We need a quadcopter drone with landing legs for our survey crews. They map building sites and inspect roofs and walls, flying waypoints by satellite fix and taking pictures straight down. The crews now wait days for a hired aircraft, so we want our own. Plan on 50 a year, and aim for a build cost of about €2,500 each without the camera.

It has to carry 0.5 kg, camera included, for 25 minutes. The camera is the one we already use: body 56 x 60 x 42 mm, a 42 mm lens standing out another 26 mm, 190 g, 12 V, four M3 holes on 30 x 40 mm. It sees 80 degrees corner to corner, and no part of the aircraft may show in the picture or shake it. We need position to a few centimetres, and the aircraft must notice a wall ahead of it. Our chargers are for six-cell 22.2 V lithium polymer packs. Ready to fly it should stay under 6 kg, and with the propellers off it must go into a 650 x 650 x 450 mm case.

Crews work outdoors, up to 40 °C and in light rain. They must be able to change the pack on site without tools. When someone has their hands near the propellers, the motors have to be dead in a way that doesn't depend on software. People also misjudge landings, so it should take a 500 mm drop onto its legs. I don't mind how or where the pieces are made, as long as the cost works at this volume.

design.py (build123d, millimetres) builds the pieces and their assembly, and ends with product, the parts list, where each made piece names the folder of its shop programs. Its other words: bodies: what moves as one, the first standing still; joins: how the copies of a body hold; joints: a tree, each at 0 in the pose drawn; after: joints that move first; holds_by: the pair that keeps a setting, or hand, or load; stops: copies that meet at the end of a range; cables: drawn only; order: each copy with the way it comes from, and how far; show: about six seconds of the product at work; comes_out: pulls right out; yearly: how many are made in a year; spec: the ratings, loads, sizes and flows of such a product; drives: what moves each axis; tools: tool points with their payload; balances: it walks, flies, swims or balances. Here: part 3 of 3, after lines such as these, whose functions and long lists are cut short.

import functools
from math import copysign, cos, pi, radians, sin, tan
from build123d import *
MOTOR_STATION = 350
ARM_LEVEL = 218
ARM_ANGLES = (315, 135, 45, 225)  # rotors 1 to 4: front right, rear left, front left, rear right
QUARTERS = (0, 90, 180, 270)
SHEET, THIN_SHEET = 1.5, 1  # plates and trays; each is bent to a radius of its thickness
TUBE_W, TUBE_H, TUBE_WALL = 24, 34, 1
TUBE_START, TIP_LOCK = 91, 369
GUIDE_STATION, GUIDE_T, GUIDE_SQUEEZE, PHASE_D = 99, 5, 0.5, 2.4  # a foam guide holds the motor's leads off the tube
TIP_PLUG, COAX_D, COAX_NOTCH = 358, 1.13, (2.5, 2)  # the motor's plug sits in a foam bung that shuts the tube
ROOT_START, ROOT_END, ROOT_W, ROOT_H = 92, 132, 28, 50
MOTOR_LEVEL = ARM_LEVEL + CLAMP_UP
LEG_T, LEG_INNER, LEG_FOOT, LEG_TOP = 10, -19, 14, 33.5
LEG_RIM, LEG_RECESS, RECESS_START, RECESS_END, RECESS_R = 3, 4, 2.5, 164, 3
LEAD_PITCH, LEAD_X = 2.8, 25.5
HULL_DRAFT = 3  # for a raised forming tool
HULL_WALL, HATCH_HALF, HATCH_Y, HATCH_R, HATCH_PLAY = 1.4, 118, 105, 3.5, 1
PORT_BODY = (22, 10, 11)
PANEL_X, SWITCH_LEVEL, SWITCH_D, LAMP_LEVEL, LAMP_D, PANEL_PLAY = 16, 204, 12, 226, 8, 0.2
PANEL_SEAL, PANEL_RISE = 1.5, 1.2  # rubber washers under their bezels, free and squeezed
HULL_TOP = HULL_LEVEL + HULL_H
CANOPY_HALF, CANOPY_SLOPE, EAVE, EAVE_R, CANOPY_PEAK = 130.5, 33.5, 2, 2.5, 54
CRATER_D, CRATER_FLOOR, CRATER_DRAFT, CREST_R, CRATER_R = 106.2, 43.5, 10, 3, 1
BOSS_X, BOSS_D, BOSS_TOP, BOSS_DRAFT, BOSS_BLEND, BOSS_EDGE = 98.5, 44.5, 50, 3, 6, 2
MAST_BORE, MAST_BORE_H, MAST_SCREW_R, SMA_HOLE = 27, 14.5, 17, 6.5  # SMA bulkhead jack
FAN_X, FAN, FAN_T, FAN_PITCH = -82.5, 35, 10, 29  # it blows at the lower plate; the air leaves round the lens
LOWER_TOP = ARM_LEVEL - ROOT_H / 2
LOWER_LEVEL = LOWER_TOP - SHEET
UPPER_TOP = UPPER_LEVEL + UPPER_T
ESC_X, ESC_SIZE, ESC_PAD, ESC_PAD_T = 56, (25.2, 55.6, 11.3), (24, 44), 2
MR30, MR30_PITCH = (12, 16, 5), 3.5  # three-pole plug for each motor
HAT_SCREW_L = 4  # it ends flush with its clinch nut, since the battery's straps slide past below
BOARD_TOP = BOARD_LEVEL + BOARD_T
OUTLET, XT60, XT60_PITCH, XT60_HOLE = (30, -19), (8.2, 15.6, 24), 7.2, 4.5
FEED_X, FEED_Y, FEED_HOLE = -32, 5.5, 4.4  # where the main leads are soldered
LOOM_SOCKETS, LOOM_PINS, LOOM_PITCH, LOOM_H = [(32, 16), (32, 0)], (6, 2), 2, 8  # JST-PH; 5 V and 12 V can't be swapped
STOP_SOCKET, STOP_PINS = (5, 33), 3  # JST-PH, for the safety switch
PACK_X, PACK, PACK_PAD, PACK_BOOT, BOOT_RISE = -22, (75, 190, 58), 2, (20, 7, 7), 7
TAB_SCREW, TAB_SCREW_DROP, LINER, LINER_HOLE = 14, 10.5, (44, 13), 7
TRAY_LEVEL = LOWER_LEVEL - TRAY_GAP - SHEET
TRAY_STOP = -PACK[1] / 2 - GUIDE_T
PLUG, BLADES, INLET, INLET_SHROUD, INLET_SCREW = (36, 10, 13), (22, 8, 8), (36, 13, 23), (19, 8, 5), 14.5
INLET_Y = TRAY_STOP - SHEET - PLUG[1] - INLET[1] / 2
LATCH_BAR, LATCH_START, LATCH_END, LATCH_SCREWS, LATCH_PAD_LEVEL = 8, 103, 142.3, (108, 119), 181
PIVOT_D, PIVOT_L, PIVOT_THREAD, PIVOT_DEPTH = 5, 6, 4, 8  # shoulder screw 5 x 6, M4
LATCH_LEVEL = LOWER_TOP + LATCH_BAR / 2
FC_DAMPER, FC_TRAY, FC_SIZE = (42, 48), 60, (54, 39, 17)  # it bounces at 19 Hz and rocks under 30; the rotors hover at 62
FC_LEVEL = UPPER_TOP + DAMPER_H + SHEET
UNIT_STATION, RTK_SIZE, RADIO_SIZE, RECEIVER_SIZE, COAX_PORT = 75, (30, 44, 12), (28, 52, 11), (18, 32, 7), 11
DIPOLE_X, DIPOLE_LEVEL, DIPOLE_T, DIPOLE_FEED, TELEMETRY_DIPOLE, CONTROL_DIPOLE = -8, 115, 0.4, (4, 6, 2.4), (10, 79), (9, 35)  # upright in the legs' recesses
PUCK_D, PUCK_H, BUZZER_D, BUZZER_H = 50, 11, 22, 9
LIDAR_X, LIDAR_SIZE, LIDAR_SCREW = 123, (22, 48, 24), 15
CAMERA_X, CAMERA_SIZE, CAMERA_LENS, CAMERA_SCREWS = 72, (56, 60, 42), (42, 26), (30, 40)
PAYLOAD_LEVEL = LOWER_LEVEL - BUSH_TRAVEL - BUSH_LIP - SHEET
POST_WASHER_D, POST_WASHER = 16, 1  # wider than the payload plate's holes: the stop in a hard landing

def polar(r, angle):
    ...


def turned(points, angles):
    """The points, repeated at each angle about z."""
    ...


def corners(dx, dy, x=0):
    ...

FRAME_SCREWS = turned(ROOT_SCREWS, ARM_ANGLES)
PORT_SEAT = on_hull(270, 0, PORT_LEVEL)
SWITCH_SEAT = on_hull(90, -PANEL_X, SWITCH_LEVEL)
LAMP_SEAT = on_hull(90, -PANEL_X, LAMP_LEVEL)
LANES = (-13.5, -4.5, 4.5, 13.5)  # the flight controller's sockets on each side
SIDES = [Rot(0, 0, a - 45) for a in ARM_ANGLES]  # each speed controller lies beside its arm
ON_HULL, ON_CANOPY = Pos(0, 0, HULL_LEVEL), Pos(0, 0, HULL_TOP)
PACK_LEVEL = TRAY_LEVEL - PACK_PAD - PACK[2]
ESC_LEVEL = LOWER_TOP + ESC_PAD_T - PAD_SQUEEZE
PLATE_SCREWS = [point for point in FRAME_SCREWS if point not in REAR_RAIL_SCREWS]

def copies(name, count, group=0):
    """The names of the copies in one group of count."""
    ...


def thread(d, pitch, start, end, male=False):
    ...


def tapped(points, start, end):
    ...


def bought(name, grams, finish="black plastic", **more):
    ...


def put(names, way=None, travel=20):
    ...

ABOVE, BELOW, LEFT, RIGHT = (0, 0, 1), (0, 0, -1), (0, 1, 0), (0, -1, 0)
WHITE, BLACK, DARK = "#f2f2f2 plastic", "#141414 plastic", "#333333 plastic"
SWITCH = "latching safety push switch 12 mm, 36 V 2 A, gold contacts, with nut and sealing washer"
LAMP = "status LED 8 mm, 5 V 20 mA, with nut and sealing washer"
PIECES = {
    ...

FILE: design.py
    "Dome sealant": bought("white polyurethane sealant, self-levelling", 3, WHITE, material="polyurethane rubber"),
    "Antenna O-ring": {"bought": "ORING 19x1.5"},
    "Mapping camera": bought("mapping camera 24 MP with lens, 12 V 5 W", 190, threads=tapped(corners(*CAMERA_SCREWS), 0, -6)),
    "Range finder": bought("laser range finder with two windows, 5 V 0.7 W", 24, threads=tapped([(0, -LIDAR_SCREW), (0, LIDAR_SCREW)], 0, 6)),
    "Safety switch": bought(SWITCH, 6, "red plastic", threads=[thread(SWITCH_D, 0.75, (0, 0, 0), (0, 0, -20), True)]),
    "Switch washer": bought(SWITCH, 0.2, "black rubber", material="rubber EPDM"),
    "Switch nut": bought(SWITCH, 1, "steel", threads=[thread(SWITCH_D, 0.75, (0, 0, 0), (0, 0, 2.5))]),
    "Status lamp": bought(LAMP, 3, "green plastic", threads=[thread(LAMP_D, 0.75, (0, 0, 0), (0, 0, -20), True)]),
    "Lamp washer": bought(LAMP, 0.2, "black rubber", material="rubber EPDM"),
    "Lamp nut": bought(LAMP, 0.5, "steel", threads=[thread(LAMP_D, 0.75, (0, 0, 0), (0, 0, 2.5))]),
    "Service port": bought("USB-C extension socket", 5, "grey plastic"),
    "Root dowel": {"bought": "ISO2338 3x6", "finish": "stainless steel"},
    "Clamp dowel": {"bought": "ISO2338 3x6", "finish": "stainless steel"},
    "Front insert": {"bought": "INSERT M3x6"},
    "Block insert": {"bought": "INSERT M3x6"},
    "Clinch nut": {"bought": "CLINCH M3"},
    "Web nut": {"bought": "CLINCH M3"},
    "Post stud, thread lock": {"bought": "STUD M3x8"},
    "Standoff": {"bought": "STANDOFF M3x8"},
    "Clamp screw, nylon patch": {"bought": "ISO4762 M3x25", "finish": "stainless steel"},
    "Canopy screw, nylon patch": {"bought": "ISO7380 M3x8", "finish": "stainless steel"},
    "Guard screw, nylon patch": {"bought": "ISO7380 M3x12", "finish": "stainless steel"},
    "Rail screw, thread lock": {"bought": "ISO7380 M3x16"},
    "Hub screw, thread lock": {"bought": "ISO7380 M3x12", "finish": "blackened steel"},
    "Leg bolt": {"bought": "ISO7380 M3x20"},
    "Controller screw, thread lock": {"bought": f"ISO7380 M3x{HAT_SCREW_L}"},
    "Well washer": {"bought": "NYLON M3"},
    "Shell washer": {"bought": "NYLON M3"},
    "Post washer": bought(f"penny washer M3, 3.2 x {POST_WASHER_D} x {POST_WASHER}", 1.5, "stainless steel", material="stainless steel 304"),
    "Leg nut": {"bought": "ISO10511 M3"},
    "Latch pad": {"bought": "FOOT 10x3"},
    "Latch friction ring": {"bought": "ORING 5x1.5"},
    "Latch pivot screw, nylon patch": bought("shoulder screw 5 x 6, M4, with a nylon patch", 3.4, "stainless steel", material="stainless steel 304", threads=[thread(PIVOT_THREAD, 0.7, (0, 0, -PIVOT_L), (0, 0, -2 * PIVOT_L), True)]),
    "Tapping screw": {"bought": "TAPPING 2.2x6.5"},
    **{name: {"bought": "ISO7380 M3x8"} for name in ("Socket screw, nylon patch", "Tip locking screw, nylon patch", "Motor screw, thread lock", "Pillar screw, thread lock", "Hull screw, nylon patch", "Antenna base screw", "Cover screw, nylon patch")},
    **{name: {"bought": "ISO7380 M3x6"} for name in ("Board screw, thread lock", "Unit screw, thread lock", "Damper screw, thread lock", "Web screw, thread lock", "Tray screw, nylon patch")},
}


LEG_ANTENNAS = ["Control antenna-1", "Telemetry antenna-1", "Telemetry antenna-2", "Control antenna-2"]


def arm_steps(k):
    """One arm, built aside. The dowels go in while the root's epoxy is wet; the leads are drawn through before the foams shut the tube."""
    n, (x, y) = k + 1, polar(1, ARM_ANGLES[k])
    out, left, right = (x, y, 0), (-y, x, 0), (y, -x, 0)
    upper_dowel, lower_dowel = copies("Root dowel", 2, k)
    return [
        {"group": f"drive {n}", "steps": [
            put([f"Motor stator-{n}", f"Motor bell-{n}", *copies("Motor bearing", 2, k)]),
            put(f"Upper motor clamp-{n}", BELOW), put(f"Clamp dowel-{n}", BELOW),
            put(copies("Motor screw, thread lock", 4, k), BELOW)]},
        {"group": f"bung {n}", "steps": [put(f"Tip plug-{n}"), put(f"Plug holder-{n}", out)]},
        {"group": f"arm {n}", "steps": [
            put(f"Arm root-{n}"), put(f"Arm tube-{n}", out, 45), put(upper_dowel, ABOVE), put(lower_dowel, BELOW),
            put(f"Arm socket-{n}", out, 240),
            put(f"@bung {n}", out, 30), put(f"Lead guide-{n}", (-x, -y, 0)),
            put(f"Lower motor clamp-{n}", BELOW, 30), put(f"Tip locking screw, nylon patch-{n}", BELOW, 30),
            put(f"@drive {n}", ABOVE, 30), put(copies("Clamp screw, nylon patch", 4, k), ABOVE, 50),
            put(f"Motor guard-{n}", BELOW, 65), put(copies("Guard screw, nylon patch", 4, k), BELOW, 30),
            put(f"Landing leg-{n}", BELOW), put(copies("Leg bolt", 2, k), left, 30), put(copies("Leg nut", 2, k), right),
            put(f"Foot pad-{n}", BELOW), put(LEG_ANTENNAS[k], left)]},
    ]


def web_nuts(k):
    """The clinch nuts in a web's lower and upper flange; each side web has one more, for the front rail."""
    return copies("Web nut", 3, k) + [f"Web nut-{25 + k // 2}"] * (k % 2), copies("Web nut", 3, 4 + k)


def web_steps(k):
    lower, upper = web_nuts(k)
    out = [round(c) for c in polar(20, QUARTERS[k])] + [0]
    return [{"group": f"web {k + 1}", "steps": [
        put(f"Frame web-{k + 1}"), {"put": lower, "path": [[0, 0, 3], out]}, {"put": upper, "path": [[0, 0, -3], out]},
        {"put": [f"Web trim-{k + 1}"], "in_place": "wound"}]},
        put(f"@web {k + 1}", ABOVE, 60), put(copies("Web screw, thread lock", 3, k), BELOW)]


FITTING_NORMAL = (-sin(radians(CANOPY_SLOPE)), 0, cos(radians(CANOPY_SLOPE)))
LEFT_NORMAL = (0, cos(radians(HULL_DRAFT)), sin(radians(HULL_DRAFT)))
socket_screws = copies("Socket screw, nylon patch", len(FRAME_SCREWS + PLATE_SCREWS))
ORDER = [
    put("Lower plate-1"),
    put(copies("Clinch nut", 8), BELOW), put(copies("Standoff", 4), BELOW),
    put(copies("Payload post", 4), BELOW), put(copies("Pillar screw, thread lock", 4, 1), ABOVE),
    put(copies("Thermal pad", 4), ABOVE), put(copies("Speed controller", 4), ABOVE), put(copies("Motor plug", 4), ABOVE), put(copies("Controller clamp", 4), ABOVE),
    put(copies("Controller screw, thread lock", 8), ABOVE),
    {"group": "power board", "steps": [put("Power board-1"), put(copies("Outlet plug", 4) + ["Loom plug-1", "Camera plug-1", "Switch plug-1"], ABOVE)]},
    put("@power board", ABOVE, 30), put(copies("Board screw, thread lock", 4), ABOVE, 30),
    put("Battery inlet-1", BELOW), put(copies("Unit screw, thread lock", 2, 4), ABOVE),
    put("Latch block-1", ABOVE), put(copies("Unit screw, thread lock", 2, 1), BELOW),
    put(copies("Hull pillar", 4), ABOVE), put(copies("Pillar screw, thread lock", 4), BELOW),
    {"group": "hull", "steps": [
        put("Hull-1"), put(copies("Cover block", 4), BELOW), put(copies("Block insert", 4), BELOW),
        *[put(f"Window seal-{k + 1}", (*polar(-1, angle), 0), 40) for k, angle in enumerate(ARM_ANGLES)],
        put(["Safety switch-1", "Status lamp-1"], LEFT_NORMAL, 30),
        *[put([f"Switch {part}-1", f"Lamp {part}-1"], [-c for c in LEFT_NORMAL], 30) for part in ("washer", "nut")]]},
    put("@hull", ABOVE, 90), put(copies("Shell washer", 4), ABOVE), put(copies("Hull screw, nylon patch", 4), ABOVE),
    {"put": ["Range finder-1"], "path": [[0, 0, 0.3], [-9, 0, 0], [0, 0, 5], [-20, 0, 0], [0, 0, 70]]}, put(copies("Unit screw, thread lock", 2), BELOW),
    {"put": ["Service port-1"], "path": [[0, 2, 0], [0, 0, -20]]},
    *[step for k in range(4) for step in web_steps(k)],
    *[step for k in range(4) for step in (*arm_steps(k), put(f"@arm {k + 1}", (*polar(1, ARM_ANGLES[k]), 0), 60))],
    put(socket_screws[len(FRAME_SCREWS):], BELOW, 30),
    put(["Front rail-1", "Rear rail-1"], BELOW, 30), put(copies("Rail screw, thread lock", 4), BELOW, 40),
    {"group": "payload", "steps": [
        put("Payload plate-1"), put(copies("Payload damper", 4), BELOW), put("Mapping camera-1", BELOW), put(copies("Unit screw, thread lock", 4, 1), ABOVE)]},
    put("@payload", BELOW, 30), put(copies("Post washer", 4), BELOW, 60), put(copies("Pillar screw, thread lock", 4, 2), BELOW, 70),
    {"group": "avionics deck", "steps": [
        put("Upper plate-1"), put(copies("Post stud, thread lock", 4), BELOW), {"put": copies("Edge trim", 4), "in_place": "wound"}, put(copies("Canopy post", 4), ABOVE),
        put(copies("Damper", 4), ABOVE), put(copies("Damper screw, thread lock", 4), BELOW),
        put("Avionics tray-1", ABOVE), put(copies("Damper screw, thread lock", 4, 1), ABOVE),
        put(["Flight controller-1", "RTK receiver-1", "Telemetry radio-1", "Control receiver-1", "Buzzer-1"], ABOVE)]},
    put("@avionics deck", ABOVE, 30), put(socket_screws[:len(FRAME_SCREWS)] + copies("Web screw, thread lock", 12, 1), ABOVE, 30),
    {"group": "antenna", "steps": [put("Antenna base-1"), put("Antenna jack-1", BELOW, 30), put("Antenna jack nut-1", ABOVE), put("Antenna O-ring-1", ABOVE), put("Helical antenna-1", ABOVE)]},
    {"group": "canopy", "steps": [
        put("Canopy-1"), put("Canopy gasket-1", BELOW), put(copies("Screw well", 4) + ["Canopy key-1"], BELOW, 30), put("Compass puck-1", ABOVE),
        put("Dome-1", ABOVE), put(copies("Tapping screw", 3), BELOW), {"put": ["Dome sealant-1"], "in_place": "poured"},
        put("Three-lobed fitting-1", FITTING_NORMAL), put(copies("Tapping screw", 3, 1), [-c for c in FITTING_NORMAL]),
        put("@antenna", ABOVE), put(copies("Antenna base screw", 3), BELOW, 60)]},
    put("@canopy", ABOVE, 40), put(copies("Well washer", 4), ABOVE), put(copies("Canopy screw, nylon patch", 4), ABOVE),
    {"group": "belly", "steps": [put("Belly cover-1"), put("Fan-1", ABOVE, 60), put(copies("Cover screw, nylon patch", 4, 1), BELOW)]},
    put("@belly", BELOW, 60), put(copies("Shell washer", 4, 1), BELOW), put(copies("Cover screw, nylon patch", 4), BELOW),
    {"group": "drawer", "steps": [
        put("Battery tray-1"), put("Battery plug-1", RIGHT), put(copies("Tray screw, nylon patch", 2), LEFT),
        {"group": "front", "steps": [put("Drawer front-1"), put(copies("Front insert", 2), RIGHT)]},
        put("@front", LEFT, 40), put(copies("Tray screw, nylon patch", 2, 1), RIGHT), put("Latch pad-1", LEFT),
        put("Battery liner-1", LEFT), put("Battery pad-1", BELOW), put("Battery-1", (1, 0, 0), 100), {"put": copies("Battery strap", 2), "in_place": "threaded"}]},
    put("@drawer", LEFT, 270),
    put("Latch wing-1", LEFT), put("Latch friction ring-1", LEFT), put("Latch pivot screw, nylon patch-1", LEFT),
    put(copies("Propeller CCW", 2) + copies("Propeller CW", 2), ABOVE), put(copies("Hub screw, thread lock", 8), ABOVE),
]

JOINS = [
    *[[f"Arm tube-{k}", f"{part}-{k}", "glue"] for k in range(1, 5) for part in ("Arm root", "Arm socket")],
    *[[dowel, f"Arm root-{k + 1}", "press"] for k in range(4) for dowel in copies("Root dowel", 2, k)],
    *[[f"Clamp dowel-{k}", f"Upper motor clamp-{k}", "press"] for k in range(1, 5)],
    *[[f"Foot pad-{k}", f"Landing leg-{k}", "glue"] for k in range(1, 5)],
    *[[antenna, f"Landing leg-{k + 1}", "glue"] for k, antenna in enumerate(LEG_ANTENNAS)],  # self-adhesive
    *[[f"{foam}-{k}", f"{part}-{k}", "press"] for k in range(1, 5) for foam, part in (("Lead guide", "Arm tube"), ("Plug holder", "Arm tube"), ("Tip plug", "Plug holder"))],
    *[[f"Block insert-{k}", f"Cover block-{k}", "press"] for k in range(1, 5)],  # knurled, and melted in with an iron
    *[[insert, "Drawer front-1", "press"] for insert in copies("Front insert", 2)],  # likewise
    *[[part, "Lower plate-1", "press"] for part in copies("Clinch nut", 8) + copies("Standoff", 4)],
    *[[nut, f"Frame web-{k + 1}", "press"] for k in range(4) for flange in web_nuts(k) for nut in flange],
    *[[stud, "Upper plate-1", "press"] for stud in copies("Post stud, thread lock", 4)],
    *[[plug, "Power board-1", "solder"] for plug in copies("Outlet plug", 4) + ["Loom plug-1", "Camera plug-1", "Switch plug-1"]],  # only the socket is soldered; the plug pulls out
    *[[f"Motor plug-{k}", f"Speed controller-{k}", "solder"] for k in range(1, 5)],  # likewise
    *[[part, "Hull-1", "glue"] for part in copies("Cover block", 4) + copies("Window seal", 4) + ["Service port-1"]],
    *[[part, "Canopy-1", "glue"] for part in copies("Screw well", 4) + ["Canopy key-1", "Compass puck-1", "Canopy gasket-1"]],
    *[["Dome sealant-1", part, "glue"] for part in ("Canopy-1", "Dome-1")],
    *[[part, "Canopy-1", "glue"] for part in ("Antenna base-1", "Three-lobed fitting-1")],  # bedded in sealant over their holes; screws carry them
    *[[unit, "Upper plate-1", "glue"] for unit in ("RTK receiver-1", "Telemetry radio-1", "Control receiver-1", "Buzzer-1")],  # foam tape
    ["Flight controller-1", "Avionics tray-1", "glue"],  # foam tape
    *[[foam, "Battery tray-1", "glue"] for foam in ("Battery pad-1", "Battery liner-1")], ["Latch pad-1", "Drawer front-1", "glue"],  # self-adhesive
    *[[f"Payload damper-{k}", f"Payload post-{k}", "press"] for k in range(1, 5)],
    *[[strap, "Battery tray-1", "tie"] for strap in copies("Battery strap", 2)],  # drawn tight round tray and pack, and closed by hook and loop
    *[[f"Thermal pad-{k}", part, "glue"] for k in range(1, 5) for part in ("Lower plate-1", f"Speed controller-{k}")],  # self-adhesive on both faces
]


def lead(d, colour, points, place=Location(), body="frame"):
    """A cable along straight runs through the points, with each corner bent to 3.6 diameters."""
    points = [(place * Pos(*p)).position for p in points]
    ways = [(b - a).normalized() for a, b in zip(points, points[1:])]
    stops = [(points[0], ways[0])]
    for corner, before, after in zip(points[1:], ways, ways[1:]):
        reach = 3.6 * d * tan(radians(before.get_angle(after)) / 2)
        stops += [(corner - before * reach, before), (corner + after * reach, after)]
    stops.append((points[-1], ways[-1]))
    return {"d": d, "finish": f"{colour} rubber", "through": [[body, [round(c, 2) for c in p], [round(c, 3) for c in w]] for p, w in stops]}


def signal(angle, lane, points, d=2, riser=48):
    """A lead on one side of the frame that rises to a socket of the flight controller."""
    y, socket = LANES[lane], FC_LEVEL + FC_SIZE[2] / 2
    return lead(d, "black", [*points, (riser, y, socket), (FC_SIZE[angle // 90 % 2] / 2 + 3, y, socket)], Rot(0, 0, angle))


def deck_unit(angle, edge, height):
    return signal(angle, 1, [(UNIT_STATION - edge, 0, UPPER_TOP + height / 2), (48, 0, UPPER_TOP + height / 2)])


ESC_MID, ESC_END, RUN_LEVEL, ARCH_LEVEL = ESC_LEVEL + ESC_SIZE[2] / 2, ESC_SIZE[1] / 2, 222, 236.5
POLES = ((-1, "black"), (1, "red"))
SWITCH_BACK, LAMP_BACK = ((ON_HULL * seat * Pos(0, 0, PANEL_RISE - 20)).position for seat in (SWITCH_SEAT, LAMP_SEAT))
PORT_BACK = (ON_HULL * PORT_SEAT * Pos(0, 0, -HULL_WALL - PORT_BODY[2])).position
LIDAR_MID, LOOM_TOP = LOWER_TOP + LIDAR_SIZE[2] / 2, BOARD_TOP + LOOM_H


def phase_leads(side, k):
    """From the plug on the speed controller through the tube to the plug in its tip, and from there up the guard's channel to the motor."""
    x, plug, across = ESC_X - k * MR30_PITCH, ESC_END + MR30[1], k * LEAD_PITCH
    mouth, socket, tip, turn = turned([(station, across) for station in (TUBE_START - 6, TIP_PLUG - MR30[1] / 2, TIP_PLUG + MR30[1] / 2, MOTOR_STATION + LEAD_X)], [45])
    return [lead(PHASE_D, "black", [(x, plug, ESC_MID), (x, plug + 6, ESC_MID), (*mouth, ARM_LEVEL), (*socket, ARM_LEVEL)], side),
            lead(PHASE_D, "black", [(*tip, ARM_LEVEL), (*turn, ARM_LEVEL), (*turn, MOTOR_LEVEL + 0.5)], side)]


def antenna_lead(angle, size, way):
    """From a radio on one side of the frame through the arm to its left (way 1) or right (-1), down the guard's channel and along the leg's recess."""
    port, level, notch = (UNIT_STATION - size[0] / 2 - 3, way * COAX_PORT), UPPER_TOP + size[2] / 2, TUBE_W / 2 - TUBE_WALL - 0.8
    channel, strip, floor = MOTOR_STATION + LEAD_X, MOTOR_STATION + DIPOLE_X, LEG_T / 2 - LEG_RECESS + DIPOLE_FEED[2] / 2
    in_arm = [(TUBE_START - 14, 7, ARM_LEVEL + 6), (TUBE_START - 4, 7, ARM_LEVEL), (ROOT_END, 7, ARM_LEVEL), (TIP_PLUG - 20, notch, ARM_LEVEL), (TIP_PLUG + 2, notch, ARM_LEVEL),
              (channel, 2, 207), (channel, 2, 188), (channel - 8, 7, 177), (strip, 7, 170), (strip, floor, 160), (strip, floor, DIPOLE_LEVEL + DIPOLE_FEED[1] / 2)]
    on_deck = [(*port, level), (52, way * COAX_PORT, level), (53, way * 18, 236), (56, way * 36, 234), (56, way * 47, 226)]
    return lead(COAX_D, "black", on_deck + [(*turned([(x, y)], [way * 45])[0], z) for x, y, z in in_arm], Rot(0, 0, angle))


def pack_lead(pole, colour):
    x, boot, plug = PACK_X + pole * FEED_Y, -(PACK[1] + PACK_BOOT[1]) / 2, TRAY_STOP - SHEET - PLUG[1] / 2
    start, end = PACK_LEVEL + BOOT_RISE + PACK_BOOT[2], TRAY_LEVEL - TAB_SCREW_DROP - PLUG[2] / 2
    return lead(5.5, colour, [(x, boot, start), (x, boot, start + 5), (x, plug, end - 5), (x, plug, end)], body="battery drawer")


def main_lead(pole, colour):
    x, level = PACK_X + pole * FEED_Y, 224.5 + 3 * pole
    return lead(5.5, colour, [(x, INLET_Y, LOWER_LEVEL + INLET_SHROUD[2]), (x, INLET_Y, level), (x, -84, level), (FEED_X, -50, level), (FEED_X, pole * FEED_Y, level), (FEED_X, pole * FEED_Y, BOARD_TOP)])


def power_lead(side, pole, colour):
    x, back, y = ESC_X + 5 * pole, -ESC_END - 12, OUTLET[1] + pole * XT60_PITCH / 2
    return lead(3, colour, [(x, -ESC_END, ESC_MID), (x, back, ESC_MID), (x, back, ARCH_LEVEL), (OUTLET[0], y, ARCH_LEVEL), (OUTLET[0], y, BOARD_TOP + XT60[2])], side)


# Rails:   22.2 V, 68 A peak: battery > blind-mate connector (90 A) > 10 AWG > power board (shunts, suppressor, damping capacitor, three 60 V MOSFETs) > four XT60 > 16 AWG > speed controllers (40 A, 17 A each).
#          5 V, 1.2 A: converter ahead of the MOSFETs > loom > flight controller, which feeds receivers, radio, compass, range finder, buzzer, fan and lamp.
#          12 V, 0.5 A: converter ahead of the MOSFETs > camera, whose shutter lead comes from the flight controller.
# Motors:  each has three phase leads to a keyed plug in its arm's tip, three more to a keyed plug on its speed controller, and that one signal lead from the flight controller.
#          They have no brakes or encoders.
# Sensors: range finder, compass and RTK receiver go to the flight controller; the helical antenna goes by coaxial lead to the RTK receiver;
#          the motor rail's voltage and the pack's current go from the power board through the loom.
# Radios:  each has two coaxial leads to upright dipoles on the legs: telemetry on the left, remote control on the right.
# Fuses:   the pack has its protection board, and each converter a 2 A fuse. No other fuse lies in the motors' way, since it would drop the aircraft.
# Stop:    the safety switch opens the MOSFETs through their gate controller, with no software in between, and the avionics keep their fix. In flight the remote's stop switch makes the
#          flight controller cut all four motor signals. A lost link or a low pack starts the flight home. Pulling the drawer isolates everything.
CABLES = [
    *[route(pole, colour) for route in (pack_lead, main_lead) for pole, colour in POLES],
    *[power_lead(side, pole, colour) for side in SIDES for pole, colour in POLES],
    *[cable for side in SIDES for k in (-1, 0, 1) for cable in phase_leads(side, k)],
    *[antenna_lead(angle, size, way) for angle, size in ((90, RADIO_SIZE), (270, RECEIVER_SIZE)) for way in (-1, 1)],
    *[signal(angle, 0, [(48, LANES[0], ESC_LEVEL + ESC_SIZE[2])], 1.6) for angle in QUARTERS],
    signal(0, 3, [(*LOOM_SOCKETS[0], LOOM_TOP), (*LOOM_SOCKETS[0], 217), (48, LANES[3], 235)], 3),
    lead(2, "black", [(*LOOM_SOCKETS[1], LOOM_TOP), (*LOOM_SOCKETS[1], 217), (96, -24, 217), (111, -56, 217), (111, -56, 160), (85, -50, 160), (85, -CAMERA_SIZE[1] / 2, 160)]),
    signal(270, 3, [(CAMERA_SIZE[1] / 2, 60, 160), (80, 60, 160), (112, 36, 176), (112, 36, 224), (80, LANES[3], 226), (48, LANES[3], 226)]),
    signal(0, 2, [(LIDAR_X - LIDAR_SIZE[0] / 2 - 3, 0, LIDAR_MID), (100, 0, LIDAR_MID), (100, 0, RUN_LEVEL + 2), (48, LANES[2], RUN_LEVEL + 2)]),
    deck_unit(0, RTK_SIZE[0] / 2 + 3, RTK_SIZE[2]), deck_unit(90, RADIO_SIZE[0] / 2 + 3, RADIO_SIZE[2]),
    deck_unit(180, BUZZER_D / 2, BUZZER_H), deck_unit(270, RECEIVER_SIZE[0] / 2 + 3, RECEIVER_SIZE[2]),
    lead(2, "black", [tuple(SWITCH_BACK), (PANEL_X, 110, SWITCH_BACK.Z), (PANEL_X, 94, 219), (*STOP_SOCKET, 219), (*STOP_SOCKET, LOOM_TOP)]),
    signal(90, 2, [(LAMP_BACK.Y, -PANEL_X, LAMP_BACK.Z), (100, -PANEL_X, LAMP_BACK.Z), (70, LANES[2], LAMP_BACK.Z), (48, LANES[2], LAMP_BACK.Z)]),
    signal(180, 3, [(-FAN_X, FAN / 2, 124), (-FAN_X, 32, 124), (108, 26, 165), (108, LANES[3], RUN_LEVEL), (48, LANES[3], RUN_LEVEL)]),
    signal(270, 2, [(-PORT_BACK.Y, 0, PORT_BACK.Z), (110, 0, PORT_BACK.Z), (110, 6, RUN_LEVEL), (48, LANES[2], RUN_LEVEL)], 3),
    # the canopy's two leads lie in loops, so that it can be lifted to unplug them
    signal(180, 2, [(0, 0, HULL_TOP + CRATER_FLOOR), (0, 0, 286), (0, 62, 286), (52, 58, 284), (72, 20, 286), (60, LANES[2], 286), (48, LANES[2], 286)]),
    lead(2, "black", [(BOSS_X, 0, HULL_TOP + BOSS_TOP + MAST_BORE_H - 11), (BOSS_X, 0, 283), (72, -4, 279), (56, -58, 274), (84, -52, 269), (UNIT_STATION + 8, -12, 269), (UNIT_STATION + 8, -12, UPPER_TOP + RTK_SIZE[2])]),
]

ROTOR_NAMES = [f"rotor {n}" for n in range(1, 5)]
PROPELLERS = copies("Propeller CCW", 2) + copies("Propeller CW", 2)
HANDS = (1, 1, -1, -1)
DRAWER = ["Battery tray-1", "Battery-1", "Battery plug-1", "Battery pad-1", "Battery liner-1", "Drawer front-1", "Latch pad-1",
          *copies("Battery strap", 2), *copies("Front insert", 2), *copies("Tray screw, nylon patch", 4)]


def spin(turns, seconds):
    return {"move": {name: hand * 360 * turns for name, hand in zip(ROTOR_NAMES, HANDS)}, "seconds": seconds, "steady": True}


product = {
    "name": "Survey quadcopter drone",
    "yearly": 50,
    "pieces": PIECES,
    "bodies": {"frame": ["Lower plate-1"], "battery drawer": DRAWER, "latch": ["Latch wing-1"],
               **{name: [f"Motor bell-{k + 1}", PROPELLERS[k], *copies("Hub screw, thread lock", 2, k)] for k, name in enumerate(ROTOR_NAMES)}},
    "joins": JOINS,
    "joints": [
        *[{"name": name, "type": "hinge", "on": "frame", "moves": name, "at": [*polar(MOTOR_STATION, angle), MOTOR_LEVEL], "axis": [0, 0, 1]} for name, angle in zip(ROTOR_NAMES, ARM_ANGLES)],
        {"name": "latch", "type": "hinge", "on": "frame", "moves": "latch", "at": [PACK_X, LATCH_END, LATCH_LEVEL], "axis": [0, 1, 0], "holds_by": ["Latch friction ring-1", "Latch wing-1"]},
        {"name": "battery drawer", "type": "slide", "on": "frame", "moves": "battery drawer", "at": [PACK_X, 0, TRAY_LEVEL], "axis": [0, 1, 0], "range": [0, 270],
         "after": {"latch": 90}, "comes_out": True, "holds_by": ["Latch wing-1", "Latch pad-1"]}],
    "stops": [{"joint": "battery drawer", "at": 0, "between": ["Battery plug-1", "Battery inlet-1"]}],
    "drives": [{"joint": name, "by": [f"Motor stator-{k + 1}", f"Motor bell-{k + 1}"], "rated": 0.35, "peak": 0.49, "speed": 5400 * 6} for k, name in enumerate(ROTOR_NAMES)],
    "tools": [{"on": "Payload plate-1", "at": [CAMERA_X, 0, PAYLOAD_LEVEL], "payload_kg": 0.5}],  # the camera is part of this load
    "balances": True,
    "cables": CABLES,
    "order": ORDER,
    "show": [spin(1, 1.5), spin(4, 1.5), spin(12, 2), spin(14, 1)],
    "spec": {"grams": 4400, "volts": 22.2, "watts": 550, "run_hours": 0.42, "use": "aircraft, outdoor", "rpm": 5400, "drop_mm": 500},
}
